**Wheeled humanoid service robot for station kiosks**

**Who and why**
- A public transport authority wants to keep small kiosks open at night. It buys by tender, so every target below will be checked at acceptance.
- The robot has a head, a body and two arms on a wheeled base, and works behind counters and at shelves built for people.
- 150 robots a year.

**Handling**
- Carries 5 kg in each hand.
- Takes goods from 0.2 to 2.1 m above the floor, 200 mm ahead of its base.
- Grips bottles and cups up to 90 mm across, and packs down to 5 mm thick.
- Other tools must fit: wrist flange to ISO 9409-1-50-4-M6.

**Moving**
- At least 1.3 m/s, and sideways along a counter while facing it.
- Turns on the spot in a 1.1 m aisle; passes doors of 800 x 2,000 mm.
- Keeps its grip on the floor over joints 8 mm high.
- At most 120 kg, for the stations' goods lifts.

**Power**
- Eight hours on a charge, from the authority's 48 V, 20 A chargers.

**Safety and environment**
- Indoors, with the public close by. ISO 13482; emergency stop to ISO 13850.
- Doesn't tip, standing or stopping, with both hands loaded.
- When power fails, nothing drops. Staff can free a trapped person without tools.
- Finger gaps between moving parts stay at 25 mm or more (ISO 13854), or are guarded.
- Half a litre of spilled drink must not reach the electronics.

**Service**
- The authority's own technicians change an arm on site within an hour.

**Maker**
- A robot builder with machining, sheet metal, welding, printing and electronics assembly in house, and regular suppliers for castings, mouldings, forgings, formed plastics, extrusions, gears, circuit boards and coatings.

---

**Getting two hands from 0.2 to 2.1 m**

The shelf range decides the layout. With a fixed shoulder halfway up, at 1.15 m, the hand must go 0.95 m up or down and about 0.63 m forward, to clear the base by 200 mm. That takes an arm of 1.14 m, and every arm joint pays for the length. So the shoulders must rise and sink.

A telescopic column under the hip, with one moving stage, needs about 640 mm of stroke and some 200 mm of overlap. The hip then can't sink below about 870 mm, nor the shoulder below 1.33 m, and a 0.95 m arm no longer gets down to 0.2 m. I choose a folding leg: shank 450 mm, thigh 390 mm, knee to the rear. The hip travels from 379 to 1,016 mm and the shoulder, 464 mm higher, from 843 to 1,480 mm. The hip also stays near the ankle: 18 mm behind it folded, 116 mm behind it raised. The price is three large drives that must hold weight.

Each arm has seven axes, so that the elbow can move aside while the hand stays put. The links are 350 and 360 mm. With the jaws open, the shorter right gripper holds its goods 240 mm past the wrist, which makes 950 mm. At 2.1 m that is 296 mm ahead of the base, at 0.2 m it is 375 mm. A waist that turns and tilts brings both arms to one side.

**Nineteen joints from one pattern**

I want one joint design in a few sizes: a hollow strain wave reducer with its own crossed roller bearing, a frameless motor, a spring-applied brake, two encoder rings and a driver board. The cables run through the middle, in bores of 22 or 12 mm.

Ratings follow from motor torque, ratio and 70% efficiency. Size 40 gives 3.6 x 160 x 0.7 = 403 N m, which I rate at 400. In the same way the hip gets 260, waist and shoulders 95, elbow and upper arm turn 50, and the wrist axes 21 N m.

With the long left fingers nearly shut, the load sits 340 mm past the wrist. From the load alone, the wrist carries 5 x 9.81 x 0.34 = 16.7 N m of its 21, and the elbow 34 of 50, or nearly all 50 with the forearm's own weight. The shoulder carries 5 x 9.81 x 1.05 = 52 of 95, which leaves 43 N m for the arm's own weight. That is tight, but the peak is 204.

The leg is harder. Folded, the thigh lies level, and about 55 kg above the hip, 10 kg of goods included, at 0.39 m ask 210 N m of the knee. Holding the loaded arms out raises this to an estimated 520. The ankle's worst pose would ask about 700, though the robot tips before that. Both exceed the 400 N m rating. The knee's peak is 647. The ankle gets the same motor on a high-torque reducer with a peak of 841, and ten M8 to its cheek. The brakes hold 5 x 160 = 800 N m. The knee's worst poses are for short moves only.

A motor beside the wrist would make it too wide. The bend module therefore lies across the forearm and drives the wrist through two cranks and two rods, 135 mm between eyes. A belt would need tensioning; rods don't. At 45 degrees of bend and peak torque each rod carries 37,000 / (2 x 14.1) = 1.3 kN. A 3 x 13 mm stainless rod of that length buckles at about 3.2 kN.

**Two different hands**

One finger shape doesn't suit both cups and thin packs. The left hand gets long bowed fingers that hold 31 to 130 mm, the right hand short ones for 1 to 100 mm. Each pair swings on parallel links, driven by a nut on a self-locking screw, so the grip stays when power fails. A hexagon key through the palm opens it by hand.

**Standing on four wheels**

Two driven wheels and castors can't move sideways along a counter. Four mecanum wheels of 152 mm can, and at 1,150 degrees a second they roll at 1.53 m/s. They grip only if all four bear, so the rear pair sits on a rocker axle with 1 degree each way: 540 x sin 1° = 9.4 mm. A free axle is a poor footing for work, so a hydraulic strut locks it when the arms are out or power fails.

**A frame that resists twist**

Arms held out sideways twist the whole leg. The shank has two 9.5 mm plates, closed to a box by two cross-braced webs. Each thigh plate gets a milled lid that closes it the same way. In the trunk, a 16 mm spine carries two shoulder plates, and a sheet tray closes the frame behind.

At 150 a year I cut the large plates by laser and mill only their seats, pockets and rebates; smaller frame parts are milled from block. The chassis is welded from mild steel, and the frame above it is mostly 6061; stub axles, hubs and cranks are 7075. The hollow, curved shoulder, elbow and yoke links would waste most of a block, so they are investment cast in A356 and machined at the seats. Large ABS covers are vacuum formed with leaning sides, and base halves share one tool, as do chest halves. The finer arm and head covers are injection moulded, which asks for draft and even walls. Reducers, motors, brakes, bearings, wheels, neck servos, sensors and the computer are bought.

**Wires, spills and fingers**

A 48 V, 40 Ah battery lies low in the base. The leg's power runs from driver to driver, and the trunk feed climbs past the stub axles on the other side. In each arm the 5 mm bus and the 3 mm camera lead share the bores, and cross the wrist outside in loops.

The leg needs a slot in the base cover. Its rigid edge stays 25 mm from the shank, and a soft sensing strip in that gap stops the robot. A tub with a drain lies under the rear half of the slot.

**Assembly and service**

Modules are built on the bench. Then come chassis with wheels and battery, leg, waist, trunk frame, arms, chest covers with the electronics, head, and last the base cover. A complete arm slips over a hub at the shoulder and is held by eight radial M4 screws. The base cover comes off in two halves, forward and back.

**Check against the brief**

- 5 kg a hand: to be tested. The wrist has 4.3 N m left for the hand's own weight, still to be summed, but elbow and shoulder are tight, and with loaded arms held out I estimate that knee, hip and waist tilt exceed theirs, though not their peaks. The brakes must hold such poses, the motors only pass through them. At the nut's rated 450 N each finger presses with about 57 N, so the pads need a friction of 49 / (2 x 57) = 0.43, to be measured on the goods.
- 0.2 to 2.1 m, 200 mm ahead: to be tested. The straight arm reaches 296 mm at the worst height, of which the tipping limits must leave 200 mm.
- Grip: met by the pair. The left hand can't hold anything thinner than 31 mm.
- Flange: met in screws, pilot and dowel hole, once the force sensor is taken off. Missed outside, with 66 mm where the standard has 63 h8, so the tool bracket needs a turned step.
- Speed and sideways travel: met, 1.53 m/s; with the arms out the controller holds 0.3 m/s.
- Aisle: met, 933 mm turning circle with the arms hanging.
- Doors: met, 668 mm wide and 1.68 m high with the leg half folded.
- Floor joints: met in travel with the arms stowed, 9.4 mm, with 15 mm under the rails. Missed with the arms out, since the locked axle can't follow the floor and a wheel may lift. The joints are entered on the robot's map when it is installed, and the controller stows the arms before each. Whether that will do must be asked of the authority.
- Mass: met. My sum of the pieces stands near 108 kg. That is 12 kg under the limit, but 16 kg over my own budget of 92.5 kg, which isn't held.
- Eight hours: to be tested. 30 Ah would last 1,404 Wh / 180 W = 7.8 h, so the battery has 40 Ah: 1,872 / 180 = 10.4 h. But the computer with all that it feeds, the fans and the lidar can take 87 W and nineteen open brakes 190 W: 1,872 / 277 = 6.8 h before a motor turns. Idle brakes must shut, and the mean load has to be worked out from a day's work. The leg's tub and the rear axle leave the battery's case too little room to grow, so it is packed with 5 Ah cells of size 21700, 13 in series and 8 side by side. That makes 104, and eight staggered rows between the grips hold 120.
- Chargers: met in current, by a 20 A socket on a 25 A fuse. Their end voltage must be 13 x 4.2 = 54.6 V and their plug must fit, which the authority has yet to confirm.
- Tipping: missed. I estimate a margin of only 0.12 g sideways with straight loaded arms, and some poses within the joint ranges would tip the robot at rest. The controller forbids them, but its limits must be safety-rated, and the computer isn't. A safety controller that follows the joints has to be chosen, and its limits must allow for a stop and a push, which may cost reach.
- Power failure, nothing drops: to be tested. The brakes of leg, waist and arms hold more than every estimated load. Without a brake the head would nod down, so the neck servos have a light one: 0.03 x 50 = 1.5 N m. The head asks less than 0.5 N m by my estimate, and the brake slips when someone pushes it free.
- Freeing a person without tools: missed in part. Release buttons free leg and arms, with helpers taking the weight. The main battery may be flat by then, so the contactor box has a small one for them: its 24 Wh hold all nineteen brakes open, at an estimated 190 W, for some 7 minutes. But a gripper without power needs the hexagon key. A thumb wheel fixed to its screw would spin beside the goods at up to 900 rpm. It must engage only when it is pushed, and the 2 mm between screw and palm leave no room for that, so the palm has to be worked out anew. A trial must also show whether two helpers can hold the trunk with all the leg's joints free; if not, the leg needs a button for each.
- Finger gaps: missed. The thigh plates pass the shank's sides at under 4 mm without a guard, so people must be kept from the leg while it folds. Sensing strips along the thigh plates must stop the leg before it pinches, and it must move slowly enough for that. How far the loaded leg runs on after a stop has to be measured first, since it sets the strips' thickness and the leg's speed. The bending elbows also close to less than 25 mm, by my estimate already near a right angle. Work at a counter needs that bend, so a stop won't do, and a guard or another shape of elbow has to be worked out. The chest's hem closes to about 5 mm from the hip cover at full waist tilt, and the upper arms hang within 20 mm of the side panels; both places need more room or a guard.
- ISO 13482: missed, as long as the safety controller and the guards at thigh, elbow, waist and upper arm are lacking.
- Spills, arm change and ISO 13850: to be tested. Before that, the open slots in the chest's back need a splash shield, since the power board lies 35 mm behind them.

One more weakness: the frame flexes. I estimate 34 mm of sag at loaded, outstretched hands, more with the leg folded. The encoders don't see it, so the controller corrects the last centimetres by the wrist cameras.

The model that follows doesn't have the safety controller, the gripper's thumb wheel, single release buttons for the leg's joints, the flange's step, the splash shield, or the guards at thigh, elbow, waist and upper arm. Its release waits for them, and for the trial that decides on the buttons.

design.py (build123d, millimetres) builds the pieces and their assembly, and ends with product, the parts list, where each made piece names the folder of its shop programs. Its other words: bodies: what moves as one, the first standing still; joins: how the copies of a body hold; joints: a tree, each at 0 in the pose drawn; stops: copies that meet at the end of a range; loops: pins that close a linkage; couples: gears, screws, belts and cables; rolls: how it runs on the floor; cables: drawn only; order: each copy with the way it comes from, and how far; show: about six seconds of the product at work; along: threaded on before the wire is fixed; yearly: how many are made in a year; spec: the ratings, loads, sizes and flows of such a product; drives: what moves each axis; tools: tool points with their payload; tolerances: datums, sizes and fits that matter, by piece. Part 1 of 6:

FILE: design.py
"""Wheeled humanoid shop robot: mecanum base, folding leg, two-axis waist and neck, two seven-axis arms with linkage grippers.

Every link has its own frame: X to the robot's left (outward on an arm), Y to the back, Z up the link.
"""
import math
from bisect import bisect
from collections import defaultdict
from functools import cache, partial
from itertools import accumulate
from types import SimpleNamespace

from build123d import *


# ---------------------------------------------------------------- axes
ANKLE_Y, ANKLE_Z = -150, 185
SHANK, THIGH, UPPER_ARM, FOREARM = 450, 390, 350, 360
TILT_Z = 272  # waist tilt axis above the hip
SHOULDER_X, SHOULDER_Z, NOD_Z = 240, 464, 650
ELBOW_OFFSET = 15  # the elbow lies ahead of both links, so that it folds further forward than back

# ---------------------------------------------------------------- pose
SHANK_LEAN, THIGH_LEAN = 47, 29
HEAD_TURN = -4
ARM_POSE = {1: (40, 2, 0, -92, 0, -42, 0), -1: (40, 2, 0, -92, 0, -42, 0)}  # left and right, shoulder to wrist
ARM_RANGES = ((-172, 172), (-2, 182), (-167, 167), (-147, 107), (-167, 167), (-45, 45), (-88, 88))
SHANK_FOLDED, KNEE_FOLDED = 65, 25.5  # lean of the shank, and its angle to the thigh, with the leg down
ANKLE_TRAVEL, KNEE_TRAVEL, HIP_TRAVEL = 54, 148, 133

# ---------------------------------------------------------------- stock, fits, threads
PLATE, THICK_PLATE, SHEET, THIN_SHEET, EDGE_BREAK = 9.53, 12.7, 2.28, 1.21, 0.3
WALL, FORMED_WALL, SEAM, DRAFT = 2.5, 3, 0.3, 1.5
INLAY, BOND = 1.3, 0.1  # lids and windows that lie in a recess; their glue line
GROOVE, GROOVE_DEEP = 0.8, 0.4  # seam lines in a moulding
SHUT_OFF, ROOT = 2, WALL / 2  # a step in a cover's parting leans this far, 3 degrees; blend of a moulding's inside corners
SLIP, MILLED, EASY, PRESS, GLUED, REAMED = 0.03, 0.06, 0.16, 0.02, 0.05, 0.01  # on the diameter; REAMED is the middle of H7
LEAD_IN, SQUEEZE = 0.4, 0.2  # chamfers; rubber in its hole
PITCH = {2: 0.4, 2.5: 0.45, 3: 0.5, 4: 0.7, 5: 0.8, 6: 1, 8: 1.25}
TAP_DRILL = {2: 1.6, 2.5: 2.05, 3: 2.5, 4: 3.3, 5: 4.2, 6: 5, 8: 6.8}
CLEAR = {2: 2.4, 2.5: 2.9, 3: 3.4, 4: 4.5, 5: 5.5, 6: 6.6, 8: 9}
CAP_HEAD = {2: 3.8, 2.5: 4.5, 3: 5.5, 4: 7, 5: 8.5, 6: 10, 8: 13}
HEX_KEY = {2: 1.5, 2.5: 2, 3: 2.5, 4: 3, 5: 4, 6: 5, 8: 6}
STANDOFF_FLATS, STUD = {2.5: 4.5, 3: 5.5, 4: 7}, {2.5: 5, 3: 6, 4: 8}
DOWEL, DOWEL_OUT, DOWEL_PLAY = 5, 6, 0.02  # pins that locate the frame's plates: diameter, least length in the plate that is set on them, play there

# ---------------------------------------------------------------- joint modules
# z = 0 is the seat of the reducer's flange; the output looks along +z, motor, brake, encoders and driver follow along -z.
# bearing: behind the rotor; front: on the wave generator's nose; strip: of its wave washer; post_angle: of the two lower posts, which leave the plugs room to be drawn.
# flats: across the shaft's flats; lead: hole for the three PTFE motor leads; pads: their pitch and holes; coil_at: radius and angle of the brake's pads;
# plug: a mated power connector, lying flat; pins: its pitch, row and holes.
SMALL = SimpleNamespace(name="small", bearing=(17, 26, 5), front=(17, 23, 4), strip=0.3, flats=16.2, bore=14.5, tube=14, post_circle=45, post_angle=-40, post=2.5, ring=21, board=52,
                        lead_at=21.9, lead=4.3, pads=(4.6, 1.15), coil_at=(22, 62), plug=(10.2, 21, 5.2), plug_at=(15, 5.5), pins=(5, 14.7, 1.9))
LARGE = SimpleNamespace(name="large", bearing=(30, 42, 7), front=(30, 37, 4), strip=0.6, flats=28.4, bore=26, tube=24, post_circle=74, post_angle=-30, post=3, ring=36, board=84,
                        lead_at=37, lead=6.1, pads=(6, 2.15), coil_at=(36.5, 50), plug=(15.5, 28, 8.2), plug_at=(24, 10), pins=(7.2, 21.65, 2.7))
BRAKES = [SimpleNamespace(name=name, rear=rear, d=d, long=long, holds=holds, grams=grams)
          for name, rear, d, long, holds, grams in (("small", SMALL, 38, 10, 0.6, 62), ("large", LARGE, 62, 13, 2.5, 190), ("knee", LARGE, 66, 20, 5, 360))]  # the ankle takes the knee's
BRAKE_FLANGE, BRAKE_SEAT, RING_WIDE, RING_GAP, RING_LIP, ENCODER_ROOM = 2, 0.8, 2.5, 0.6, 0.5, 7
BOARD, PILOT_HIGH, TUBE_WALL, TUBE_STOP, END_WALL = 1.6, 2, 1, 1, 3.5
NOSE_Z, WAVE_ROOM, WAVE_FREE = 2.6, 1.2, 1.6  # shoulder for the front bearing; its wave washer, fitted and free


def module_size(**sizes):
    """One size of joint module, with the stations along its axis."""
    s = SimpleNamespace(**{"gear": sizes["name"], "unit": f"unit {sizes['name']}", "relief": 0, "lead_at": sizes["brake"].rear.lead_at, **sizes})
    s.rear = s.brake.rear
    s.input_z = -s.depth - 0.5
    s.stack_z = -s.depth - 1 - s.winding - s.stack
    s.wall_z = s.stack_z - s.winding - 1
    s.back_z = s.wall_z - s.rear.bearing[2] - 1
    s.ring_z = s.back_z - s.brake.long - RING_GAP - RING_WIDE
    s.tube_z = s.ring_z - RING_GAP - RING_WIDE
    s.board_z = s.back_z - s.brake.long - ENCODER_ROOM
    return s


# rated: the lesser of the reducer's permitted mean torque and the motor's continuous torque through the ratio at 70% efficiency.
# 17S is the slim cup-type unit of size 17, which fits the wrist. dowel: diameter, radius and length of the pin that clocks the output. relief: holes that lighten the rotor shaft.
# lead_at: radius at which the motor's leads leave the housing, where the winding lies outside the driver's pads.
# 40H, at the ankle, is the knee's motor and brake on a reducer of the high-torque series.
S17S = module_size(name="17S", unit="cup unit 17", brake=BRAKES[0], ratio=120, rated=21, mean=27, peak=37, od=68, flange=11, circle=63, count=8, screw=(2.5, 20), body=55, depth=12, case=58, lip=3,
                   out=16, out_d=44, out_circle=30, out_count=6, out_screw=3, pilot=20, dowel=(3, 13, 8), in_circle=23, in_screw=(2, 16),
                   stator=50, stack=8, winding=4, gap=35, rotor=28, rim=1.6, torque=0.25, hub=(50, 12, 3), socket=60, grams=(285, 120, 55, 84, 28))
S17 = module_size(name=17, brake=BRAKES[0], ratio=120, rated=50, mean=51, peak=70, od=80, flange=11, circle=74, count=8, screw=(3, 20), body=61, depth=14, case=66, lip=3,
                  out=18, out_d=50, out_circle=35, out_count=6, out_screw=4, pilot=22, dowel=(4, 17.5, 10), in_circle=26, in_screw=(2.5, 22),
                  stator=60, stack=12, winding=4.5, gap=43, rotor=33, rim=1.8, torque=0.6, hub=(71, 14, 4), socket=82, grams=(350, 150, 60, 164, 62))
S25 = module_size(name=25, brake=BRAKES[1], ratio=100, rated=95, mean=140, peak=204, od=110, flange=13, circle=102, count=8, screw=(4, 25), body=86, depth=17, case=92, lip=4,
                  out=20, out_d=72, out_circle=50, out_count=8, out_screw=5, pilot=32, dowel=(4, 20.5, 10), in_circle=41, in_screw=(3, 25),
                  stator=85, stack=13, winding=5.5, gap=63, rotor=51, rim=2.2, torque=1.4, hub=(70, 14, 4), socket=82, grams=(800, 360, 140, 335, 120))
S32 = module_size(name=32, brake=BRAKES[1], ratio=160, rated=260, mean=281, peak=484, od=142, flange=11, circle=132, count=12, screw=(5, 25), body=112, depth=20, case=118, lip=5,
                  out=24, out_d=94, out_circle=72, out_count=8, out_screw=6, pilot=50, dowel=(6, 36, 16), in_circle=47, in_screw=(4, 30),
                  stator=100, stack=15, winding=6, gap=75, rotor=62, rim=2.5, relief=10, torque=2.4, grams=(1750, 850, 300, 509, 177))
S40 = module_size(name=40, brake=BRAKES[2], ratio=160, rated=400, mean=451, peak=647, od=170, flange=12, circle=158, count=12, screw=(6, 25), body=127, depth=25, case=133, lip=5,
                  out=24, out_d=108, out_circle=94, out_count=12, out_screw=6, pilot=50, dowel=(6, 36, 16), in_circle=56, in_screw=(4, 30),
                  stator=115, stack=18, winding=5.5, gap=87, rotor=74, rim=2.5, relief=11, lead_at=48, torque=3.6, grams=(2980, 1150, 520, 760, 240))
S40H = module_size(**vars(S40) | dict(gear="40H", unit="high-torque unit 40", mean=586, peak=841, out_circle=72, out_count=10, out_screw=8, grams=(3250, 1300, 550, *S40.grams[3:])))
SIZES, LEG_SIZES = (S17S, S17, S25, S32, S40), (S32, S40, S40H)
RING_PLATE, HUB_GAP = 12, 2  # wall that carries a module; a socket stops this far from the output face

# ---------------------------------------------------------------- base
BASE_Y, WHEEL_X, WHEELBASE, WHEEL_R = -70, 270, 540, 76
AXLE_Y = {end: BASE_Y + end * WHEELBASE / 2 for end in (-1, 1)}  # front and rear
ROLLERS, ROLLER_R, ROLLER_LONG = 10, 12.5, 56
CHASSIS_Z, CHASSIS = 35, 3.42
DECK = CHASSIS_Z + CHASSIS
RAIL, RAIL_X, CHASSIS_END = (40, 20, 2), 150, 266  # wide, high, wall
LIGHT_WALL = 1.5  # of the two short rails across
SIDE_RAIL, CROSS_RAIL = CHASSIS_END - AXLE_Y[-1] - RAIL[0] / 2, 2 * RAIL_X - RAIL[0]
BRACKET_X, BRACKET, BRACKET_HALF, BRACKET_FEET, BRACKET_PINS = WHEEL_X - 42, 10, 33.5, (-29, 29), (-40, 40)  # feet and pins straddle a rail
AXLE_RAIL = 2 * (BRACKET_X + BRACKET + 2)
ROCKER, ROCKER_Z, ROCKER_SWING, ROCKER_STOP_X, ROCKER_BOLTS, ROCKER_PINS = 6.35, 62, 1, 150, (-27, 27), (-9, 9)  # the rear axle's plates, its pivot, degrees each way
ROCKER_PIN, ROCKER_BUSH, ROCKER_FEET = (12, 80, 10), (14, 20, 1), (40, 52)  # shoulder, its length, thread; outside, flange, its thickness
ROCKER_WINDOWS, BUFFER = ((24, 66, 2), (78, 120, 1), (186, 220, 10)), (25, 90, 2)
LOCK_Z, LOCK_LONG, LOCK_D, LOCK_BARREL, LOCK_PIN, LOCK_EYES, LOCK_BLOCK = 52, 110, 26, (42, 94), 8, (8, 10), 12  # the rocker's lock: lower eye, eye to eye, barrel, pins, room for each eye
LOCK_Y = AXLE_Y[1] + BRACKET_HALF + ROCKER + LOCK_EYES[1] / 2
DRIVE_D, DRIVE_LONG, DRIVE_PILOT, DRIVE_CIRCLE, DRIVE_SHAFT = 60, 128, 40, 52, 14  # 60 mm planetary gearbox face
BASE_STRAIGHTS, BASE_HEM, BASE_TOP = (448, 554), 28, 238
BASE_PROFILE = ((112, -12), (103, 168, 60), (52, BASE_TOP, 30))  # (from the corner's centre, height, blend); the forming tool goes on past the hem
LEG_SLOT, SLOT_LIP = (119, -253, 215), 20  # half width, front, back: a finger's 25 from the shank in every pose; reach of the sensing edge
EDGE_RAIL, EDGE_SCREW_X, EDGE_PITCH = (20, 15, 2), 12, 110  # the angle that backs the edge: wide, high, wall; its screws
EDGE_Z = BASE_TOP - FORMED_WALL - EDGE_RAIL[2]
EDGE_RAILS = {"front": BASE_Y - LEG_SLOT[1] - 2, "rear": LEG_SLOT[2] - BASE_Y - 2, "end": 2 * LEG_SLOT[0] - 2}
BASE_POSTS = [(x, BASE_Y + y) for x in (-228, 228) for y in (-190, -25, 25, 190)]
SONAR_Z, SONAR_AT, SONAR_D = 125, 70, 16
LIDAR, LIDAR_AT, LIDAR_HOLES = 65, (177, -260), [(x, y) for x in (-18, 18) for y in (-24, 24)]
LIDAR_PLATE, LIDAR_POSTS = 4.76, ((16, -12), (16, 12))
PANEL_UNITS = {"Stop button": (165, 170), "Main switch": (-165, 170)}
PANEL_HOLE, BUTTON_HOLE, BUTTON_DEEP = 22.5, 12.2, 20  # 22 mm control units; the brakes' release buttons
LEG_RELEASE, CHARGE_AT = (-165, 20), (-150, 95)  # on the top; in the rear skirt
CHARGE_CAP_BORE = 21.2  # 3.6% under the socket's nose
BATTERY, BATTERY_Y, BATTERY_FOOT, BATTERY_HOLES = (376, 166, 88), 67, 4, (390, 90)
DECK_UNITS = {  # centre, size, screw spacing
    "Contactor box": ((-152, -100), (80, 130, 74), (66, 100)),
    "Converter": ((152, -90), (80, 110, 42), (66, 90)),
    "Wheel controller": ((0, AXLE_Y[-1]), (100, 84, 48), (80, 66))}
WELL_Y, WELL_POST, WELL_HIGH, WELL_DAM, WELL_SLOPE = 95, 90, 90, 14, (-118, 24)
WELL_STRAIGHTS, WELL_PROFILE = (196, 256), ((16, -WELL_HIGH - 16), (11, 0, 9))
WELL_POSTS, DRAIN_AT, DRAIN = ((-80, -24), (80, -24), (-46, 174), (46, 174)), (0, -25), 14

# ---------------------------------------------------------------- leg
LEG_X, DRUM_R, DRUM_X = 95, 80, 93  # inner faces of the thigh; the hip drum
LEG_SEAT_X = LEG_X - S32.out - S32.lip
IDLE_X, IDLE_BEARING = -81, (50, 65, 7)
CIRCLIP_D, CIRCLIP_SLOT, CIRCLIP_Z = 48.8, 1.6, -LEG_X - IDLE_X - PLATE  # groove for snap ring SW 50
CHEEK_FEET, CHEEK_PINS, IDLE_FEET, CHEEK_FLOAT = (-290, -270, -175, -78, -58), (-250, -98), (-210, -150, -90), 1
SHANK_ENDS, SHANK_FLARE = ((88, 53, 100), (88, 72, 60)), 25  # at ankle and knee: the drum's radius, half the depth beside it, the blend there
WEB_Y, WEB_LEAN, WEB_LONG, WEB_WIDE = 48.5, 3.5, 288, LEG_SEAT_X - IDLE_X - 2 * PLATE  # the two webs between the shank's plates
WEB_FOOT, WEB_BAR, WEB_BRACE, WEB_BLEND = (19, 38), 18, 8, 8  # each foot, deep and long; the end bars; the braces, taken across the web
WEB_SCREWS, WEB_PINS, WEB_PIN_LONG, WEB_PIN_OUT = (-136, -114, 114, 136), (125,), 16, 5
SHANK_COVER_X, SHANK_STUDS = 90, [(z, side * y) for z, y in ((160, 45), (290, 52)) for side in (-1, 1)]
THIGH_PROFILE, THIGH_TAPER = ((83.5, -22), (80, 38, 16), (55, 62, 40), (22, 68, 60)), 1.8
THIGH_SCREWS, THIGH_SCOOP, LUG = (72, THIGH - 72), 13, (12, 20, 12)  # stations; their openings; screw to wall, long, high
BOX_R, BOX_HIGH, BOX_WALL = 59.5, 19, 3  # the cap that closes each thigh plate to a box
BOX_SCREWS = [(x, y) for x in (-63.5, 63.5) for y in (0, 55, 115, 168, 222, 275, 335, THIGH)]
THIGH_FLOOR, RIM_AT, RIM_POCKET, RIM_POCKETS = 3.5, 67, 13, ((8, 47), (85, 107), (123, 160), (176, 214), (230, 267), (283, 305), (343, 382))
WAIST_R, WAIST_Z, WAIST_FLAT, WAIST_SCREWS, WAIST_SEAM_Z = 74, 161, 62, (-22, 22), 102
HIP_POST, HIP_POST_HOLES, HIP_POST_PINS = 24, (-7.5, 7.5), (-18, 18)
SADDLE, SADDLE_CIRCLE, SADDLE_SCREWS, SADDLE_PINS = (48, 71, 51, 22), 124, (15, 42), (28.5,)  # radii, half width, height; angles each way

# ---------------------------------------------------------------- trunk
# Rows of a skin: (z, half width, height, fullness across, fullness in height[, centre x, centre y]).
CHEST_FOOT = 6  # the forming tool goes on past the seam
CHEST = tuple((z, a, b + CHEST_FOOT, 3.6, q) for z, a, b, q in (
    (112, 107, 87, 3), (136, 110, 89, 3), (200, 118, 94, 3), (260, 129, 100, 2.7), (285, 140, 106, 2.4), (310, 154, 111, 2.2), (340, 170, 112, 2),
    (400, 181, 112, 2), (470, 183, 112, 2), (505, 178, 111.5, 2), (522, 163, 108, 2), (543, 125, 95, 2.3), (563, 98, 76, 2.6), (576, 84, 62, 2.6)))
HEM_BEVEL = tuple((z, a, b + CHEST_FOOT, 3.6, 3) for z, a, b in ((104, 98, 77), (164, 122, 101)))
CHEST_X, CHEST_Y, CHEST_HEM, CHEST_TOP = 165, 110, 126, 563
SCREEN, SCREEN_Z = (88, 160, 8), 432
CARRIER_POSTS = [(side * x, z) for side in (-1, 1) for x, z in ((51, 378), (15, 487))]
BAR, BAR_Z, BAR_EYES, BAR_POSTS, EYE_D, EYE_LUG = (188, 40), 310, (-76, 76), (-61, 61), 18, (23, 8)
BAR_SWELL = (62, 5, 36)  # half its length, its height, the radius of its middle section
MICROPHONE_Z, MICROPHONE_Y, ARRAY = 534, 84, (132, 12, 3)  # the ports; the seat of the array behind them and its size
MICROPHONES = [(x, MICROPHONE_Z) for x in (-60, -20, 20, 60)]
ARM_RELEASES = [(x, 350) for x in (56, -56)]
GRILLE = [(115 + 7 * i + 4 * k, 290 + 9 * k + 4 * i) for i in range(2) for k in range(4)]
SPEAKER_X, SPEAKER_Z, SPEAKER_D = 86, 330, 32
SPINE, SPINE_Y, SPINE_TOP, SHELF_Z, BACK_POST = 15.88, -65, 505, 336, 45
SPINE_RIM, WAIST_FOOT, GUSSET, GUSSET_BLEND, BACK_STOP_Z = (109, 9.5), 16, 8, 10, 326
TRAY_Y = CHEST_Y - FORMED_WALL - BACK_POST - SHEET
SHOULDER_SEAT_X = 124
SHOULDER_BOLTS, SHOULDER_PINS, TRAY_BOLTS = (-95, -55, -10, 30), (-78, 8), (-40, 25)  # from the shoulder axis
PANEL_X, PANEL_SCREWS, FAN_Z, FAN_HOLES = 161, ((-37, -60), (37, -60), (-25, -104), (25, -104)), -82, ((-16, -16), (16, 16))
BACK_SCREWS = [(x, z) for x in (-50, 50) for z in (372, 484)]
POWER_BOARD, POWER_Z, POWER_HOLES = (120, 84), 428, [(x, y) for x in (-55, 55) for y in (-37, 37)]
POWER_SOCKETS = {"feed": (28, -33), "logic": (-12, -35), "left arm": (-32, 26), "neck": (-10, 26), "computer": (10, 26), "right arm": (32, 26),
                 "left fan": (-52, -18), "right fan": (52, -18), "leg": (44, -34), "CAN": (0, 37), "left release": (-52, -4), "right release": (52, -4)}
COMPUTER, COMPUTER_HOLES = (110, 104, 60), (90, 84)
NECK_PLATE, NECK_BOLTS, COLLAR_SCREWS, COLLAR_POST = 8, (-24, 0, 24), ((-72, 32), (72, 32)), 50
SERVO_D, SERVO_LONG, SERVO_BACK, SERVO_OUT, SERVO_BORE = 46, 40, 36, 22, 10
YOKE_Z, YOKE_X, NECK_WEB = SPINE_TOP + NECK_PLATE + SERVO_LONG, -18, 8
NECK_R, NECK_TOP = 48, 670

# ---------------------------------------------------------------- head
BROW_Z, CROWN, HEAD_HALF, HEAD_DEEP, HEAD_Y = 748, 99, 79, 99, -13
HEAD = ((592, 24, 34, 2.2, 2.2, 0, -50), (610, 41, 55, 2.2, 2.2, 0, -40), (636, 58, 76, 2.2, 2.2, 0, -27), (685, 73, 93, 2.2, 2.2, 0, -17),
        *((BROW_Z + CROWN * math.sin(t), HEAD_HALF * math.cos(t), HEAD_DEEP * math.cos(t), 2.2, 2.2, 0, HEAD_Y) for t in map(math.radians, (0, 15, 30, 45, 60, 72, 81, 87))))
VISOR_EDGE = ((-16, 860), (-40, 750, 300), (-46, 644, 42), (-130, 606))  # (y, z, blend)
JAW_LINE, JAW_SEAM = ((-130, 591), (110, 700)), ((-130, 595), (110, 720))
WINDOW, WINDOW_LEDGE = (104, 759, 695), 4  # wide, top, bottom
LENSES, LENS_D, LENS_DROP = (-30, 30), 12, 7
EAR_Y, EAR_Z, EAR_D, EAR_DISH, EAR_X, EAR_SCREWS = -4, 748, 42, 18, 69, (-11, 11)
BRIDGE, BRIDGE_BOLTS, HEAD_CAMERA_Y, HEAD_CAMERA_HOLES = 8, (-9, 9), -68, (-22.5, 22.5)

# ---------------------------------------------------------------- arm
SHOULDER_R, SHOULDER_FRONT, SHOULDER_BACK, STUB_R, CAST_WALL = 58, -32, 42, 30, 3.5
SHOULDER_OUT_X = SHOULDER_SEAT_X + S25.lip + S25.out - SHOULDER_X
LIFT_OUT_Y = SHOULDER_FRONT - S25.lip - S25.out
ARM_PLATE, FOOT_Z, FOOT, ARM_SEAT_Z = 16, -76, 15, -151
ARM_FLOOR, FOOT_FLOOR, ARM_WAY = 9, 10, 13  # under the screws' heads and the cables; width of their way
ARM_WAIST = (S17.case + 3.6, ARM_SEAT_Z + 8, FOOT_Z - 8)  # the arm tube between its flanges
TURN_OUT_Z = ARM_SEAT_Z - S17.lip - S17.out
ARM_FRONT = ((-200, 45, 45, 2, 2), (-135, 47, 47, 2, 2), (-110, 48.5, 54, 2.2, 2.3), (-82, 52, 75, 3, 3.2), (-62, 56, 81, 3, 3.8), (-30, 61, 82, 3, 4.6), (-12, 62, 82, 3, 4.8), (0, 62, 82, 3, 4.8))
ARM_BACK = ((-200, 45, 45, 2, 2), (-135, 47, 47, 2, 2), (-110, 48.5, 48, 2, 2), (-82, 52, 50, 2.1, 2.1), (-62, 56, 52, 2.2, 2.2), (-50, 58, 53, 2.2, 2.2))
ARM_WALL, ARM_CUFF, ARM_PIT = 3, -190, -61
LID, LID_Z = (108, 78), -16
ARM_FRONT_SCREWS, ARM_BACK_SCREWS = ((-18, -44), (18, -44)), ((-9, FOOT_Z + 5), (9, FOOT_Z + 5))
BARREL_R, BARREL_IN, BARREL_OUT = 43, -52, 9
BARREL_WALL, BARREL_SEAT = 4, 14
ELBOW_NECK = ((22, 26, 21, 3, 3, -18, 1), (50, 26.5, 20, 3, 3, -17.5, 4), (80, 28, 24, 3, 3, -16, 9), (110, 34, 33, 2.6, 2.6, -10, 14), (140, 43, 43, 2.1, 2.1, -1, ELBOW_OFFSET), (159, 44, 44, 2, 2, 0, ELBOW_OFFSET))
ELBOW_CORE = ((24, 14, 11, 2, 2, -15, 6), (55, 17, 14.5, 2, 2, -13, 7.5), (85, 21, 20, 2, 2, -10.5, 10.5), (112, 27, 27, 2, 2, -5.5, 13.5), (140, 32.3, 32.3, 2, 2, -1, 14.7), (168, 34, 34, 2, 2, 0, 15), (224, 34.5, 34.5, 2, 2, 0, 15))
ELBOW_OUT_X = BARREL_OUT + S17.lip + S17.out
YOKE_R, YOKE_IN, YOKE_OUT, YOKE_WEB = 45, 11, 56, 7
YOKE_NECK = ((-83, 36, 36, 2, 2, 0, ELBOW_OFFSET), (-74, 37, 35, 2, 2, 3, ELBOW_OFFSET), (-62, 35, 33, 2.1, 2.1, 12, 13), (-52, 27, 31, 2.3, 2.3, 25, 9), (-42, 20, 32, 2.6, 2.6, 34, 5), (-20, 18, 33, 3, 3, 35, 0))
YOKE_CHEEK_X, YOKE_CHEEK = (26, 42), ((-43, -6), (-37, -64, 14), (0, -68), (53, -68, 16), (43, -2))
YOKE_POCKETS = (((-38.5, -24), (-37, -44), (-27, -37)), ((-36, -47), (-26, -40), (-24, -60)), ((43, -18), (39, -42), (48, -40)), ((40, -45), (48, -43), (49, -58)))
YOKE_WAY, YOKE_WAY_D = ((6, ELBOW_OFFSET, -86), (47, 3, -28)), 12  # cable passage
CAPS = {"shoulder": (SHOULDER_R, 16, 9, 102, 3), "elbow": (BARREL_R, 17, 11, 76, 3), "yoke": (YOKE_R, 6, 3, 81, 2.5), "wrist": (34, 6, 2, 61, 2.5)}  # radius, height, bevel, screw circle, screw
ELBOW_LID, ELBOW_LID_WAY, ELBOW_LID_SCREWS = 54, 38, ((0, -22.5), (0, 22.5))
ROLL_OUT_Z, BEND_DRIVE_Z = -98, -225
ROLL_SEAT_Z = ROLL_OUT_Z - S17S.out - S17S.lip
FRAME_HALF, FRAME_END = 34, -268
CHEEK_IN, CHEEK_OUT, CHEEK_R, CHEEK_HALF, CHEEK_ROOT, CHEEK_BLEND = -34.5, -48.5, 33, 30.6, -250, 12
WRIST_BEARING, RETAINER_X, RETAINER_CIRCLE, TRUNNION_OUT, TRUNNION_CIRCLE = (30, 41, 5), -40.5, 50, 1.2, 20
RETAINER_R, NIP = 29.5, 0.2  # each clamp stays this far off its seat, and so grips a ring that is 0.12 under width
CRANK_X, CRANK, CRANK_R, CRANK_PIN = -43.2, 6.3, 20, 6  # inner face, thickness, throw
PIN_JOURNAL, PIN_SHANK, PIN_DEEP, PIN_OUT, PIN_BEVEL = CRANK_PIN - 0.02, 5, 6, 4.8, 0.2
BEND_SEAT_X, ROD_LONG = CRANK_X + S17S.out + S17S.lip, FOREARM + BEND_DRIVE_Z
ROD, ROD_WIDE, ROD_BUSH, ROD_PLAY = 3.04, 13, 8, 0.1  # the two rods that bend the wrist
CLIP, CLIP_Z, CLIP_GROOVE = 0.7, ROD + 2 * ROD_PLAY, (5.7, 0.8)  # circlip DIN 471 6 x 0.7
FOREARM_OUTER = ((-290, 33, 38, 3, 3), (-262, 40, 48, 3.6, 3.6), (-235, 41, 51, 3.6, 3.6), (-135, 41, 51, 3.6, 3.6), (-117, 41, 49, 3.5, 3.5), (-98, 38.5, 39, 2.3, 2.3), (-86, 37.5, 37, 2, 2), (-76, 37, 37, 2, 2))
FOREARM_INNER = ((-290, 33, 50, 3, 3), (-262, 40, 63, 3.6, 3.6), (-235, 41, 65, 3.6, 3.6), (-135, 41, 60, 3.6, 3.6), (-117, 41, 53, 3.5, 3.5), *FOREARM_OUTER[5:])
FOREARM_PANEL = ((62, -300), (54, -100))  # the flat of the inner cover, as (height, z)
FOREARM_CUFF, FOREARM_END, CHEEK_PROFILE = -84, -276, ((34.5, -2), (33, 57, 7))
WRIST_BOSS, CHEEK_HEM = (36.5, 58, 12), 36  # radius, height, blend; the cover's edge beside the wrist body
CHEEK_SCREW = (42, -322)  # height and station of the screws that hold the cover's free end
FOREARM_SCREWS = {1: (22, [(y, z) for y in (-24, 24) for z in (-190, -260)]), -1: (FRAME_HALF, [(y, -133) for y in (-24, 24)])}  # seat from the middle, places
WRIST_R, TOOL_R, WRIST_BACK, SWING_OUT_Y = 34, 33, -46, 40
SWING_SEAT_Y = SWING_OUT_Y - S17S.out - S17S.lip
FLANGE_Z, FLANGE, TOOL_PLATE = -75, 10, 8
TOOL_CIRCLE, TOOL_PILOT, TOOL_DOWEL = 50, 31.5, 6  # ISO 9409-1-50-4-M6
SENSOR_LONG, SENSOR_HOLES = 16, [(x, y) for x in (-11, 11) for y in (-26, 26)]
SENSOR_PILOT, SENSOR_PIN, SENSOR_FLOOR = 20, (0, 26), 7  # on its tool side
CAMERA, CAMERA_Y, CAMERA_HOLES, MAST_HOLES = (99, 23, 20), -68, (-22.5, 22.5), ((-10, -40), (10, -40))

# ---------------------------------------------------------------- gripper: X across, Y toward the finger tips
ADAPTER, PALM, GRIP_HALF, GRIP_HIGH, GRIP_ROOM = 8, 96, 29, 21, 17
IDLER_PIVOT, CRANK_PIVOT, LINK, LINK_WIDE, LINK_GAP = (16, 88), (24, 73), 62, 8, 11
LINK_OPEN, LINK_SHUT, PIN, PIN_HOLE = 61, 4, 3, 3.1
NUT_PIN_X, GRIP_LEAD, GEARHEAD_Y, GEARHEAD_HOLES = 10, 1, 59, ((-6, 52), (6, 52))
LINK_MID = (LINK_OPEN + LINK_SHUT) / 2
NUT_STROKE = 2 * (CRANK_PIVOT[0] - NUT_PIN_X) * math.tan(math.radians(LINK_OPEN - LINK_MID))
KNUCKLE = (CRANK_PIVOT[0] - IDLER_PIVOT[0], CRANK_PIVOT[1] - IDLER_PIVOT[1])
FINGER_HALF, PAD, PAD_AT = LINK_GAP - 0.2, (22, 20, 2), {"Short finger": (-18, 31), "Long finger": (-3, 99)}
LID_SCREWS, BODY_SCREWS = [(x, y) for x in (-24.5, 24.5) for y in (28, 54)], [(x, z) for x in (-22, 22) for z in (-10, 10)]
GROMMETS = {"Neck": (14, NECK_WEB - PILOT_HIGH), "Nod": (20, NECK_WEB - 1), "Wrist": (S17S.pilot, TOOL_PLATE - PILOT_HIGH), "Gripper": (6, 9.5)}  # hole, length

X, Y, Z = Vector(1, 0, 0), Vector(0, 1, 0), Vector(0, 0, 1)
HERE, CUT, KEEP = Location(), Mode.SUBTRACT, Mode.INTERSECT
CENTRE = [(0, 0)]


# ================================================================ features
def frame(origin=(0, 0, 0), z=Z, x=None):
    """A place whose Z looks along z. Its X is the parent's X, or Y where z lies along X."""
    return Plane(origin, x_dir=x or (Y if abs(Vector(z).X) > 0.99 else X), z_dir=z).location


def facing(way, level, points=CENTRE):
    """Places that look along an axis, at that coordinate; points give the other two coordinates in their order."""
    k = [abs(v) for v in way].index(1)
    return [frame((*p[:k], level, *p[k:]), way) for p in points]


def ring(d, count, start=None, centre=(0, 0)):
    """A bolt circle, straddling the X axis unless it has a start angle."""
    turns = [math.radians((180 / count if start is None else start) + 360 * k / count) for k in range(count)]
    return [(centre[0] + d / 2 * math.cos(t), centre[1] + d / 2 * math.sin(t)) for t in turns]


def grid(spacing, centre=(0, 0)):
    return [(centre[0] + i * spacing[0] / 2, centre[1] + k * spacing[1] / 2) for i in (-1, 1) for k in (-1, 1)]


def outline(*corners):
    """A face through corners (u, v) or (u, v, blend radius)."""
    points, runs = [Vector(*c[:2]) for c in corners], []
    if sum(a.cross(b).Z for a, b in zip(points, points[1:] + points[:1])) < 0:
        return outline(*corners[::-1])
    for k, (p, corner) in enumerate(zip(points, corners)):
        if len(corner) < 3 or not corner[2]:
            runs.append([p])
            continue
        a, b = (points[k - 1] - p).normalized(), (points[(k + 1) % len(points)] - p).normalized()
        half, r = math.acos(a.dot(b)) / 2, corner[2]
        runs.append([p + a * (r / math.tan(half)), p + (a + b).normalized() * (r / math.sin(half) - r), p + b * (r / math.tan(half))])
    edges = []
    for run, following in zip(runs, runs[1:] + runs[:1]):
        edges += [Edge.make_three_point_arc(*run)] if len(run) == 3 else []
        edges += [Edge.make_line(run[-1], following[0])] if (run[-1] - following[0]).length > 1e-6 else []
    return Face(Wire(edges))


def symmetric(*corners):
    """An outline from its right half."""
    return outline(*corners, *((-c[0], *c[1:]) for c in corners[::-1]))


def oblong(u0, u1, v0, v1, r=0):
    return outline((u0, v0, r), (u1, v0, r), (u1, v1, r), (u0, v1, r))


def disc(d, centre=(0, 0)):
    return Face(Wire.make_circle(d / 2, Plane((*centre, 0))))


def keyhole(r, half, reach, centre=0, blend=10):
    """A disc at v = centre with a tongue that ends at v = reach."""
    way, rise = math.copysign(1, reach - centre), math.sqrt((r + blend) ** 2 - (half + blend) ** 2)
    eye = Vector(half + blend, rise)
    touch, flank = eye * (r / (r + blend)), Vector(half, rise)
    belly = eye + ((touch + flank) / 2 - eye).normalized() * blend
    at = lambda p, side: Vector(side * p.X, centre + way * p.Y)
    edges = [Edge.make_three_point_arc(at(touch, 1), Vector(0, centre - way * r), at(touch, -1)), Edge.make_line((-half, reach), (half, reach))]
    for side in (1, -1):
        edges += [Edge.make_three_point_arc(*(at(p, side) for p in (touch, belly, flank))), Edge.make_line(at(flank, side), (side * half, reach))]
    return Face(Wire(edges))


def prism(face, axis, start, end, taper=0):
    """The face, drawn in the other two coordinates, from start to end along an axis; taper narrows it toward the end."""
    plane = Plane.YZ if axis == X else Plane.XZ if axis == Y else Plane.XY
    face = face.moved(Location(axis * start) * plane.location)
    if not taper:
        return Solid.extrude(face, axis * (end - start))
    far = face.outer_wire().offset_2d(-abs(end - start) * math.tan(math.radians(taper)), Kind.INTERSECTION)
    return Solid.make_loft([face.outer_wire(), far.moved(Location(axis * (end - start)))], ruled=True)


def pad(face, axis, start, end, mode=Mode.ADD):
    """Extrudes a sketch in the part being built."""
    plane = Plane.YZ if axis == X else Plane.XZ if axis == Y else Plane.XY
    extrude(face.moved(Location(axis * start) * plane.location), end - start, dir=axis, mode=mode)


def spun(*profile):
    """A solid of revolution about Z through corners (radius, z)."""
    return Solid.revolve(outline(*profile).moved(Plane.XZ.location), 360, Axis.Z)


def turn(*profile, at=HERE, mode=Mode.ADD):
    """Revolves a profile (radius, z) in the part being built."""
    revolve(outline(*profile).moved(at * Plane.XZ.location), Axis.Z.located(at), mode=mode)


def sleeve(inner, outer, z0, z1, at=HERE, mode=Mode.ADD):
    turn((inner / 2, z0), (outer / 2, z0), (outer / 2, z1), (inner / 2, z1), at=at, mode=mode)


def sink(places, *profile):
    tool = spun(*profile)
    add([tool.moved(at) for at in places], mode=CUT)


def drill(places, d, depth):
    sink(places, (0, 0), (d / 2, 0), (d / 2, -depth), (0, -depth))


def tap(places, m, depth, run_on=2.5, flat=False):
    """Blind threads, with the tap drill's run-on, in pitches, and its point; a flat-bottom drill spares a thin floor."""
    r, floor = TAP_DRILL[m] / 2, -depth - run_on * PITCH[m]
    sink(places, (0, 0), (m / 2, 0), (m / 2, -depth), (r, -depth), (r, floor), (0, floor if flat else floor - 0.6 * r))


def counterbore(places, m, above, below):
    """Holes for cap screws whose heads bear at the places."""
    r = (CAP_HEAD[m] + 0.7) / 2
    sink(places, (0, above), (r, above), (r, 0), (CLEAR[m] / 2, 0), (CLEAR[m] / 2, -below), (0, -below))


def countersink(places, m, depth):
    """Holes for ISO 10642 screws whose heads lie flush with the places."""
    head, r = 1.12 * m + 0.1, CLEAR[m] / 2
    sink(places, (0, 1), (head + 1, 1), (r, r - head), (r, -depth), (0, -depth))


def seat(places, d, depth):
    """A fitted bore with its lead-in."""
    sink(places, (0, 0), (d / 2 + LEAD_IN, 0), (d / 2, -LEAD_IN), (d / 2, -depth), (0, -depth))


def dowel_holes(places, d=DOWEL, depth=DOWEL_OUT + 3):
    """Reamed blind holes that slip over dowels, with the drill's point."""
    r = (d + DOWEL_PLAY) / 2
    sink(places, (0, 0), (r, 0), (r, -depth), (r - 0.1, -depth), (0, -depth - 0.6 * (r - 0.1)))


def module_seat(s, way, level, thick, centre=(0, 0)):
    """Bore and threads that carry a joint module."""
    seat(facing(way, level, [centre]), s.case, thick)
    places = facing(way, level, ring(s.circle, s.count, centre=centre))
    if thick > RING_PLATE:
        tap(places, s.screw[0], 7.5)
    else:
        drill(places, s.screw[0], thick)


def output_holes(s, centre=(0, 0)):
    return ring(s.out_circle, s.out_count, centre=centre)


def output_dowel(s, centre=(0, 0)):
    return [(centre[0] + s.dowel[1], centre[1])]


def dowel_fit(s):
    """The dowel's holes in the reducer and in what lies on it. The leg's pins need a press, and so go into their plates on the bench."""
    tight, easy = s.dowel[0] - PRESS, s.dowel[0] + DOWEL_PLAY
    return (easy, tight) if s in LEG_SIZES else (tight, easy)


def output_seat(s, way, level, thick, centre=(0, 0)):
    """Pilot bore, dowel hole and screw holes of a face that lies on a module's output."""
    seat(facing(way, level, [centre]), s.pilot, thick)
    drill(facing(way, level, output_dowel(s, centre)), dowel_fit(s)[1], thick)
    drill(facing(way, level, output_holes(s, centre)), CLEAR[s.out_screw], thick)


# ================================================================ skins
def section(z, a, b, p, q, x, y, lean, count):
    """Evenly spaced points on a superellipse; with lean, on its upper half, which leans in for draft."""
    fine = []
    for k in range(721):
        t = k * math.pi / 720 if lean else k * math.pi / 360 + math.pi / 2
        c, s = round(math.cos(t), 12), round(math.sin(t), 12)
        rise = math.copysign(abs(s) ** (2 / q), s)
        fine.append(Vector(x + (a - math.tan(math.radians(lean)) * b * rise) * math.copysign(abs(c) ** (2 / p), c), y + b * rise, z))
    run = [0, *accumulate((v - u).length for u, v in zip(fine, fine[1:]))]
    spots = [(bisect(run, s := run[-1] * k / count) - 1, s) for k in range(count)]
    return [fine[i] + (fine[i + 1] - fine[i]) * ((s - run[i]) / (run[i + 1] - run[i])) for i, s in spots] + fine[-1:] * bool(lean)


def even(rows):
    """Rows at even steps, on curves through the given ones that never overshoot."""
    rows = [(*r, 0, 0)[:7] for r in rows]
    steps = [math.hypot(b[0] - a[0], max(abs(b[i] - a[i]) + abs(b[i + 4] - a[i + 4]) for i in (1, 2))) for a, b in zip(rows, rows[1:])]
    rates = [[(v - u) / h for u, v in zip(a, b)] for a, b, h in zip(rows, rows[1:], steps)]
    slopes = [rates[0], *([2 * p * q / (p + q) if p * q > 0 else 0 for p, q in zip(a, b)] for a, b in zip(rates, rates[1:])), rates[-1]]
    out, count = [], min(max(round(sum(steps) / 12), 14), 36)
    for i in range(count):
        s, k = i * sum(steps) / (count - 1), 0
        while k < len(steps) - 1 and s > steps[k]:
            s, k = s - steps[k], k + 1
        t, h = s / steps[k], steps[k]
        out.append([(1 + 2 * t) * (1 - t) ** 2 * a + t * (1 - t) ** 2 * h * p + t * t * (3 - 2 * t) * b + t * t * (t - 1) * h * q for a, b, p, q in zip(rows[k], rows[k + 1], slopes[k], slopes[k + 1])])
    return out


@cache
def skin(rows, wall=0, lean=0):
    """A smooth solid along Z through rows, or the room that lies wall inside it. With lean, only the half toward +Y."""
    net, wires = [section(*row, lean, 20 if lean else 28) for row in even(rows)], []
    for i, row in enumerate(net):
        points, last = [], len(row) - 1
        for k, p in enumerate(row):
            across = row[min(k + 1, last)] - row[max(k - 1, 0)] if lean else row[(k + 1) % len(row)] - row[k - 1]
            along = net[min(i + 1, len(net) - 1)][k] - net[max(i - 1, 0)][k]
            points.append(p - across.cross(along).normalized() * wall)
        if i in (0, len(net) - 1):
            level = sum(p.Z for p in points) / len(points)
            points = [Vector(p.X, p.Y, level) for p in points]
        if lean:
            points[0], points[-1] = (Vector(p.X, 0, p.Z) for p in (points[0], points[-1]))
            wires.append(Wire([Edge.make_spline(points, parameters=list(range(len(points)))), Edge.make_line(points[-1], points[0])]))
        else:
            wires.append(Wire([Edge.make_spline(points, periodic=True, parameters=list(range(len(points) + 1)))]))
    return Solid.make_loft(wires)


@cache
def pan(profile, wide, long, wall=0):
    """A flat-topped solid whose side (reach, z, blend) runs round a rectangle wide x long, or the room that lies wall inside it."""
    points = [Vector(*c[:2]) for c in profile] + [Vector(0, profile[-1][1])]
    inward = [Z.cross(b - a).normalized() for a, b in zip(points, points[1:])]
    side = [(points[0].X + wall / inward[0].X, points[0].Y)]
    for p, corner, a, b in zip(points[1:], profile[1:], inward, inward[1:]):
        moved = p + (a + b) * (wall / (1 + a.dot(b)))
        side.append((moved.X, moved.Y, corner[2] - wall))
    low, high = side[0][1], side[-1][1]
    with BuildPart() as body:
        pad(symmetric(*((c[0] + wide / 2, *c[1:]) for c in side)), Y, -long / 2, long / 2)
        half = outline((0, low), *side, (0, high)).moved(Plane.XZ.location)
        for end in (Rot(Z=0), Rot(Z=180)):
            add(Solid.revolve(half, 90 if wide else 180, Axis.Z).moved(end * Pos(wide / 2, long / 2)))
            if wide:
                add(Solid.extrude(half, Y * wide).moved(end * Pos(wide / 2, long / 2) * Rot(Z=90)))
                add(Solid.revolve(half, 90, Axis.Z).moved(end * Pos(-wide / 2, long / 2) * Rot(Z=90)))
    return body.part


def wells(outside, room, places, m=3, deep=45, root=0):
    """Sinks screw wells into a moulding. Their floors lie on the places; root blends them into the wall."""
    r, spread = CAP_HEAD[m] / 2 + 0.6, deep * math.tan(math.radians(1))
    well = spun((0, WALL), (r, WALL), (r + spread, deep), (0, deep))
    boss = spun((0, 0), (r + 1.8, 0), (r + 1.8 + spread, deep), (0, deep))
    hole = spun((0, -1), (CLEAR[m] / 2, -1), (CLEAR[m] / 2, WALL + 1), (0, WALL + 1))
    room = room.cut(*(boss.moved(at) for at in places))
    if root:
        feet = [e for face in room.faces().filter_by(GeomType.CONE) if min(map(face.distance_to, (at.position for at in places))) < r + 2
                for e in face.edges() if e.geom_type not in (GeomType.CIRCLE, GeomType.LINE)]
        room = room.solid().fillet(root, feet)
    return outside.cut(*(well.moved(at) for at in places)), [room, *(hole.moved(at) for at in places)]


def shell(outside, rooms):
    """A cover: its outer body, less what the core of its tool fills."""
    with BuildPart() as cover:
        add(outside, clean=False)
        for room in rooms:
            add(room, mode=CUT, clean=False)
    return cover.part


def between(z0, z1, foot=SEAM, high=130, half=200):
    """Trims a half skin to its seam and to two ends with draft."""
    lean = high * math.tan(math.radians(0.8))
    return prism(outline((foot, z0), (high, z0 + lean), (high, z1 - lean), (foot, z1)), X, -half, half)


# ================================================================ covers of base and leg
def base_body(wall=0):
    return pan(BASE_PROFILE, *BASE_STRAIGHTS, wall).moved(Pos(0, BASE_Y))


def skirt_place(quarter, x, z):
    """On the inside of the skirt, looking out; quarter 0 is the rear."""
    (r0, z0), (r1, z1, _) = BASE_PROFILE[:2]
    out, reach = Vector(0, z1 - z0, r0 - r1).normalized(), r0 + (r1 - r0) * (z - z0) / (z1 - z0)
    return Pos(0, BASE_Y) * Rot(Z=90 * quarter) * frame(Vector(x, BASE_STRAIGHTS[1 - quarter % 2] / 2 + reach, z) - out * FORMED_WALL, out)


def sonar_places(end=0):
    """With end, those of the front (-1) or rear (1) half."""
    places = [skirt_place(k, x, SONAR_Z) for k in range(4) for x in (-SONAR_AT, SONAR_AT)]
    return [at for at in places if (at.position.Y - BASE_Y) * end >= 0]


def skirt_holes(end):
    return [(at, SONAR_D) for at in sonar_places(end)] + [(skirt_place(0, *CHARGE_AT), PANEL_HOLE)] * (end > 0)


def leg_slot(more=0):
    half, front, back = LEG_SLOT
    return oblong(-half - more, half + more, front - more, back + more)


def edge_rail_places(end):
    """(kind, place) of the three angles round that half of the slot."""
    half, y = LEG_SLOT[0], LEG_SLOT[1 + (end > 0)]
    sides = [("rear" if end > 0 else "front", Pos(side * half, (BASE_Y + y) / 2, EDGE_Z) * Rot(Z=90 - 90 * side)) for side in (1, -1)]
    return [*sides, ("end", Pos(0, y, EDGE_Z) * Rot(Z=90 * end))]


def edge_rail_holes(kind):
    span = EDGE_RAILS[kind] - 30
    gaps = math.ceil(span / EDGE_PITCH)
    return [(EDGE_SCREW_X, span * (k / gaps - 0.5)) for k in range(gaps + 1)]


def edge_screws(end):
    return [tuple((at * Pos(*p)).position)[:2] for kind, at in edge_rail_places(end) for p in edge_rail_holes(kind)]


def base_openings(end):
    holes = [*((PANEL_HOLE, p) for p in PANEL_UNITS.values()), (BUTTON_HOLE, LEG_RELEASE), *((CLEAR[5], p) for p in BASE_POSTS), *((CLEAR[4], p) for p in edge_screws(end))]
    half, front, back = (v + math.copysign(EDGE_RAIL[2] + 0.5, v) for v in LEG_SLOT)
    windows = [oblong(-half, half, BASE_Y - 12, back, 3.5)] if end > 0 else [oblong(-half, half, front, BASE_Y + 12, 3.5), lidar_outline(1).moved(Pos(*LIDAR_AT))]
    return [*windows, *(disc(d, p) for d, p in holes if (p[1] - BASE_Y) * end > 0)]


def base_shell(end):
    """Each half comes off the finished robot."""
    with BuildPart() as cover:
        add(base_body())
        split(bisect_by=Plane.XY.offset(BASE_HEM))
        split(bisect_by=Plane(Y * (BASE_Y + 2 * SEAM * end), z_dir=Y * end))
        add(base_body(FORMED_WALL), mode=CUT)
        add([prism(opening, Z, BASE_TOP - 20, BASE_TOP + 1) for opening in base_openings(end)], mode=CUT)
        for at, d in skirt_holes(end):
            drill([at * Pos(0, 0, 5)], d, 7)
    return cover.part


def make_base_shell_front():
    return base_shell(-1)


def make_base_shell_rear():
    return base_shell(1)


def shank_corners():
    """Half of the shank from the side, as (y, z, blend). Its waist stays a finger's 25 from the hip drum of the folded leg."""
    flare = math.radians(SHANK_FLARE)
    ankle, knee = ([(r * math.tan(math.pi / 4 + flare / 2), -r, r), (half, (r / math.cos(flare) - half) / math.tan(flare), blend)] for r, half, blend in SHANK_ENDS)
    return ankle + [(y, SHANK - z, r) for y, z, r in knee[::-1]]


def shank_outline(inset=0):
    face = symmetric(*shank_corners())
    return Face(face.outer_wire().offset_2d(-inset)) if inset else face

def make_shank_cover():
    """A band, rolled round ankle and knee. Its edges are dressed with the weld seams."""
    side = SHANK_COVER_X + THIN_SHEET
    with BuildPart() as cover:
        pad(shank_outline() - shank_outline(THIN_SHEET), X, -side, side)
        chamfer([edge for face in cover.faces().filter_by(Axis.X) for edge in face.outer_wire().edges()], EDGE_BREAK)
        split(bisect_by=Plane(Y * SEAM, z_dir=Y))
        ends = cover.edges().filter_by(Axis.X).sort_by(Axis.Z)
        chamfer([ends[0], ends[-1]], EDGE_BREAK + 0.1)
    return cover.part


def make_shank_cover_side():
    """Deburred on both faces, and welded into each edge of the band."""
    with BuildPart() as side:
        pad(shank_outline(THIN_SHEET), X, 0, THIN_SHEET)
        split(bisect_by=Plane(Y * SEAM, z_dir=Y))
        for s, z in ((S40H, 0), (S40, SHANK)):
            pad(disc(s.body + 4, (0, z)), X, 0, THIN_SHEET, CUT)
        chamfer(side.faces().filter_by(Axis.X).edges(), EDGE_BREAK)
        drill(facing(X, THIN_SHEET, [(y, z) for z, y in SHANK_STUDS if y > 0]), CLEAR[4], THIN_SHEET)
    return side.part


def thigh_body(wall=0):
    """In the cover's own frame: Y from knee to hip, Z outward. It is lower at the knee."""
    return pan(THIGH_PROFILE, 0, THIGH, wall).moved(Pos(0, THIGH) * Rot(X=THIGH_TAPER) * Pos(0, -THIGH / 2))


def thigh_wall(y, z):
    """Where the inside of the thigh cover's side lies."""
    (r0, z0), (r1, z1, _) = THIGH_PROFILE[:2]
    return r0 - FORMED_WALL + (r1 - r0) * (z + (THIGH - y) * math.sin(math.radians(THIGH_TAPER)) - z0) / (z1 - z0)


def thigh_screws():
    return [(side * round(thigh_wall(y, PLATE) - BOND - LUG[0], 2), y) for y in THIGH_SCREWS for side in (1, -1)]


def thigh_openings():
    return [disc(THIGH_SCOOP, p) for p in thigh_screws()]


def make_thigh_cover():
    with BuildPart() as cover:
        add(thigh_body())
        split(bisect_by=Plane.XY)
        add(thigh_body(FORMED_WALL), mode=CUT)
        add([prism(opening, Z, 20, 80) for opening in thigh_openings()], mode=CUT)
    return cover.part


def make_cover_lug():
    reach, long, high = LUG
    with BuildPart() as lug:
        pad(outline((-6, 0), (reach, 0), (reach + thigh_wall(0, high) - thigh_wall(0, 0), high), (reach - 4, high), (reach - 5, 4, 2), (-6, 4)), Y, -long / 2, long / 2)
        drill(facing(Z, 4), CLEAR[4], 4)
    return lug.part


@cache
def hip_body(wall=0):
    with BuildPart() as body:
        sleeve(0, 2 * (DRUM_R - wall), -DRUM_X - 12, DRUM_X + 12, frame(z=X, x=-Y - Z))
        sleeve(0, 2 * (WAIST_R - wall), 0, WAIST_Z + 12, Rot(Z=-90))
        fillet([e for e in body.edges() if e.geom_type not in (GeomType.CIRCLE, GeomType.LINE)], 14 + wall)
    return body.part


def hip_cover_tool():
    lean = DRUM_R * math.tan(math.radians(0.8))
    outside = hip_body() & between(-100, WAIST_Z + 4) & prism(symmetric((DRUM_X, 0), (DRUM_X - lean, DRUM_R + 1)), Z, -100, 200)
    outside -= tube(2 * (WAIST_R - GROOVE_DEEP), 2 * DRUM_R, WAIST_SEAM_Z, WAIST_SEAM_Z + GROOVE)
    return wells(outside, hip_body(WALL), facing(Y, WAIST_FLAT, [(x, WAIST_Z - RING_PLATE / 2) for x in WAIST_SCREWS]))


def make_hip_cover():
    return shell(*hip_cover_tool())


# ================================================================ covers of trunk and head
@cache
def chest_body(wall=0):
    """Half of the chest, toward +Y, with a bevelled hem and a flat for the screen."""
    bevel = prism(oblong(-130, 130, 1, 120), Z, CHEST_HEM - 17, CHEST_HEM + 17) - skin(HEM_BEVEL, wall, 3)
    return (skin(CHEST, wall, 3).split(Plane(Y, z_dir=Y)) - bevel).moved(Pos(0, -CHEST_FOOT)) - prism(oblong(-150, 150, 200, 600), Y, CHEST_Y - wall, CHEST_Y + 20)


def chest_shell(openings):
    with BuildPart() as cover:
        add(chest_body())
        pad(oblong(-CHEST_X, CHEST_X, CHEST_HEM, CHEST_TOP - SEAM), Y, SEAM, CHEST_Y + 9, KEEP)
        add(chest_body(FORMED_WALL), mode=CUT)
        add([prism(opening, Y, 30, CHEST_Y + 9) for opening in openings], mode=CUT)
    return cover.part


def screen_outline(gap=0):
    return oblong(-SCREEN[0] / 2 - gap, SCREEN[0] / 2 + gap, SCREEN_Z - SCREEN[1] / 2 - gap, SCREEN_Z + SCREEN[1] / 2 + gap, 5 + gap)


def bar_outline(gap=0):
    return oblong(-BAR[0] / 2 - gap, BAR[0] / 2 + gap, BAR_Z - BAR[1] / 2 - gap, BAR_Z + BAR[1] / 2 + gap, BAR[1] / 2 + gap)


def chest_front_openings():
    return [screen_outline(0.5), bar_outline(0.8), *(disc(2.7, p) for p in MICROPHONES), *(disc(5.2, (side * x, z)) for x, z in GRILLE for side in (1, -1))]


def chest_back_openings():
    return [disc(PANEL_HOLE, (0, BACK_STOP_Z)), *(disc(BUTTON_HOLE, p) for p in ARM_RELEASES), *(disc(CLEAR[4], p) for p in BACK_SCREWS),
            *(oblong(-36, 36, z - 2.5, z + 2.5, 2.5) for z in range(392, 465, 12))]


def make_chest_front():
    return chest_shell(chest_front_openings())


def make_chest_back():
    return chest_shell(chest_back_openings())


def make_camera_bar():
    """It swells out of the chest between its two eyes."""
    back, (half, high, r) = SPINE - SPINE_Y, BAR_SWELL
    with BuildPart() as bar:
        add(chest_body())
        with BuildSketch(Plane((0, CHEST_Y + high - r, BAR_Z))):
            with BuildLine():
                ThreePointArc((-half, high + 1 - r), (0, -r), (half, high + 1 - r))
                Polyline((half, high + 1 - r), (half, 0), (-half, 0), (-half, high + 1 - r))
            make_face()
        revolve(axis=Axis((0, CHEST_Y + high - r, BAR_Z), X))
        pad(bar_outline(), Y, back, CHEST_Y + high + 1, KEEP)
        add(chest_body(FORMED_WALL), mode=CUT)
        for at in facing(Y, 0, [(x, BAR_Z) for x in BAR_EYES]):
            turn((0, 96), (14.5, 96), (14.5, 109), (12.5, 112), (0, 112), at=at)
        for x in BAR_EYES:  # each bezel's lug
            pad(oblong(x, x - math.copysign(EYE_LUG[0], x), BAR_Z - EYE_LUG[1] / 2, BAR_Z + EYE_LUG[1] / 2, EYE_LUG[1] / 2), Y, CHEST_Y - 2.5, CHEST_Y + 1.5)
        for at in facing(Y, 0, [(x, BAR_Z) for x in BAR_POSTS]):
            sleeve(0, 9, back, CHEST_Y - 2, at)
        drill(facing(Y, 112, [(x, BAR_Z) for x in BAR_EYES]), EYE_D + 2 * BOND, 20)
        drill(facing(-Y, back, [(x, BAR_Z) for x in BAR_POSTS]), 4, 9)  # heat-set inserts
    return bar.part


def make_side_panel():
    with BuildPart() as panel:
        pad(symmetric((34, -115, 19), (50, -20, 100), (50, 50, 49)), Z, 0, SHEET)
        drill(facing(Z, SHEET), S25.socket + 3, SHEET)
        drill(facing(Z, SHEET, PANEL_SCREWS), CLEAR[3], SHEET)
        for k in range(6):  # louvres
            pad(oblong(-29, 29, -58 - 7.5 * k, -54 - 7.5 * k, 2), Z, 0, SHEET, CUT)
    return panel.part


def collar_tool():
    """The origin lies on the chest's top."""
    high, flare = NECK_TOP - CHEST_TOP, 20
    rim = Face(Wire([Edge.make_spline(section(0, 95, 75, 3.6, 2.6, 0, 0, 0, 28), periodic=True)]))
    outside = prism(rim, Z, 0, 3) + spun((0, 1), (72, 1), (72, 3), (NECK_R, 7, flare), (NECK_R - 2, high), (0, high))
    room = spun((0, -1), (77, -1), (NECK_R - WALL, 4.6, flare + WALL), (NECK_R - 2 - WALL, high + 1), (0, high + 1))
    return outside, [room, *(prism(disc(CLEAR[3], p), Z, -1, 4) for p in COLLAR_SCREWS)]


def make_collar():
    return shell(*collar_tool())


def window_outline(gap=0):
    half, top, bottom = WINDOW[0] / 2 + gap, WINDOW[1] + gap, WINDOW[2] - gap
    return symmetric((half - 5, bottom, 44 + gap), (half + 2, top, 18 + gap))


def face_half(gap=0):
    """What the visor takes of the head's left half; the seam has the shell's draft."""
    return prism(outline(*((c[0] + gap, c[1] - gap, *c[2:]) for c in VISOR_EDGE), (-130 + gap, 860 - gap)), X, 0, 85, 0.7)


def visor_tool():
    recess = prism(window_outline(0.2), Y, -60, -120, -DRAFT) - skin(HEAD, INLAY + BOND)
    behind = prism(oblong(-125, 0, 570, 855), X, -84, 84).cut(face_half(), face_half().mirror(Plane.YZ))
    outside = (skin(HEAD) & prism(oblong(-99, 99, 600, 859), Y, VISOR_EDGE[0][0], -129)) - recess
    return outside, [behind, skin(HEAD, WALL), prism(window_outline(1 - WINDOW_LEDGE), Y, -60, -120, 2 * DRAFT)]


def make_visor():
    return shell(*visor_tool())


def camera_window_tool():
    eyes = [prism(disc(LENS_D, (x, EAR_Z - BRIDGE / 2 - LENS_DROP)), Y, -100, -120, -DRAFT) - skin(HEAD, SEAM) for x in LENSES]  # polished, before the lenses
    return (skin(HEAD) & prism(window_outline(0.5), Y, -60, -120, DRAFT)).cut(*eyes), [skin(HEAD, INLAY)]


def make_camera_window():
    return shell(*camera_window_tool())
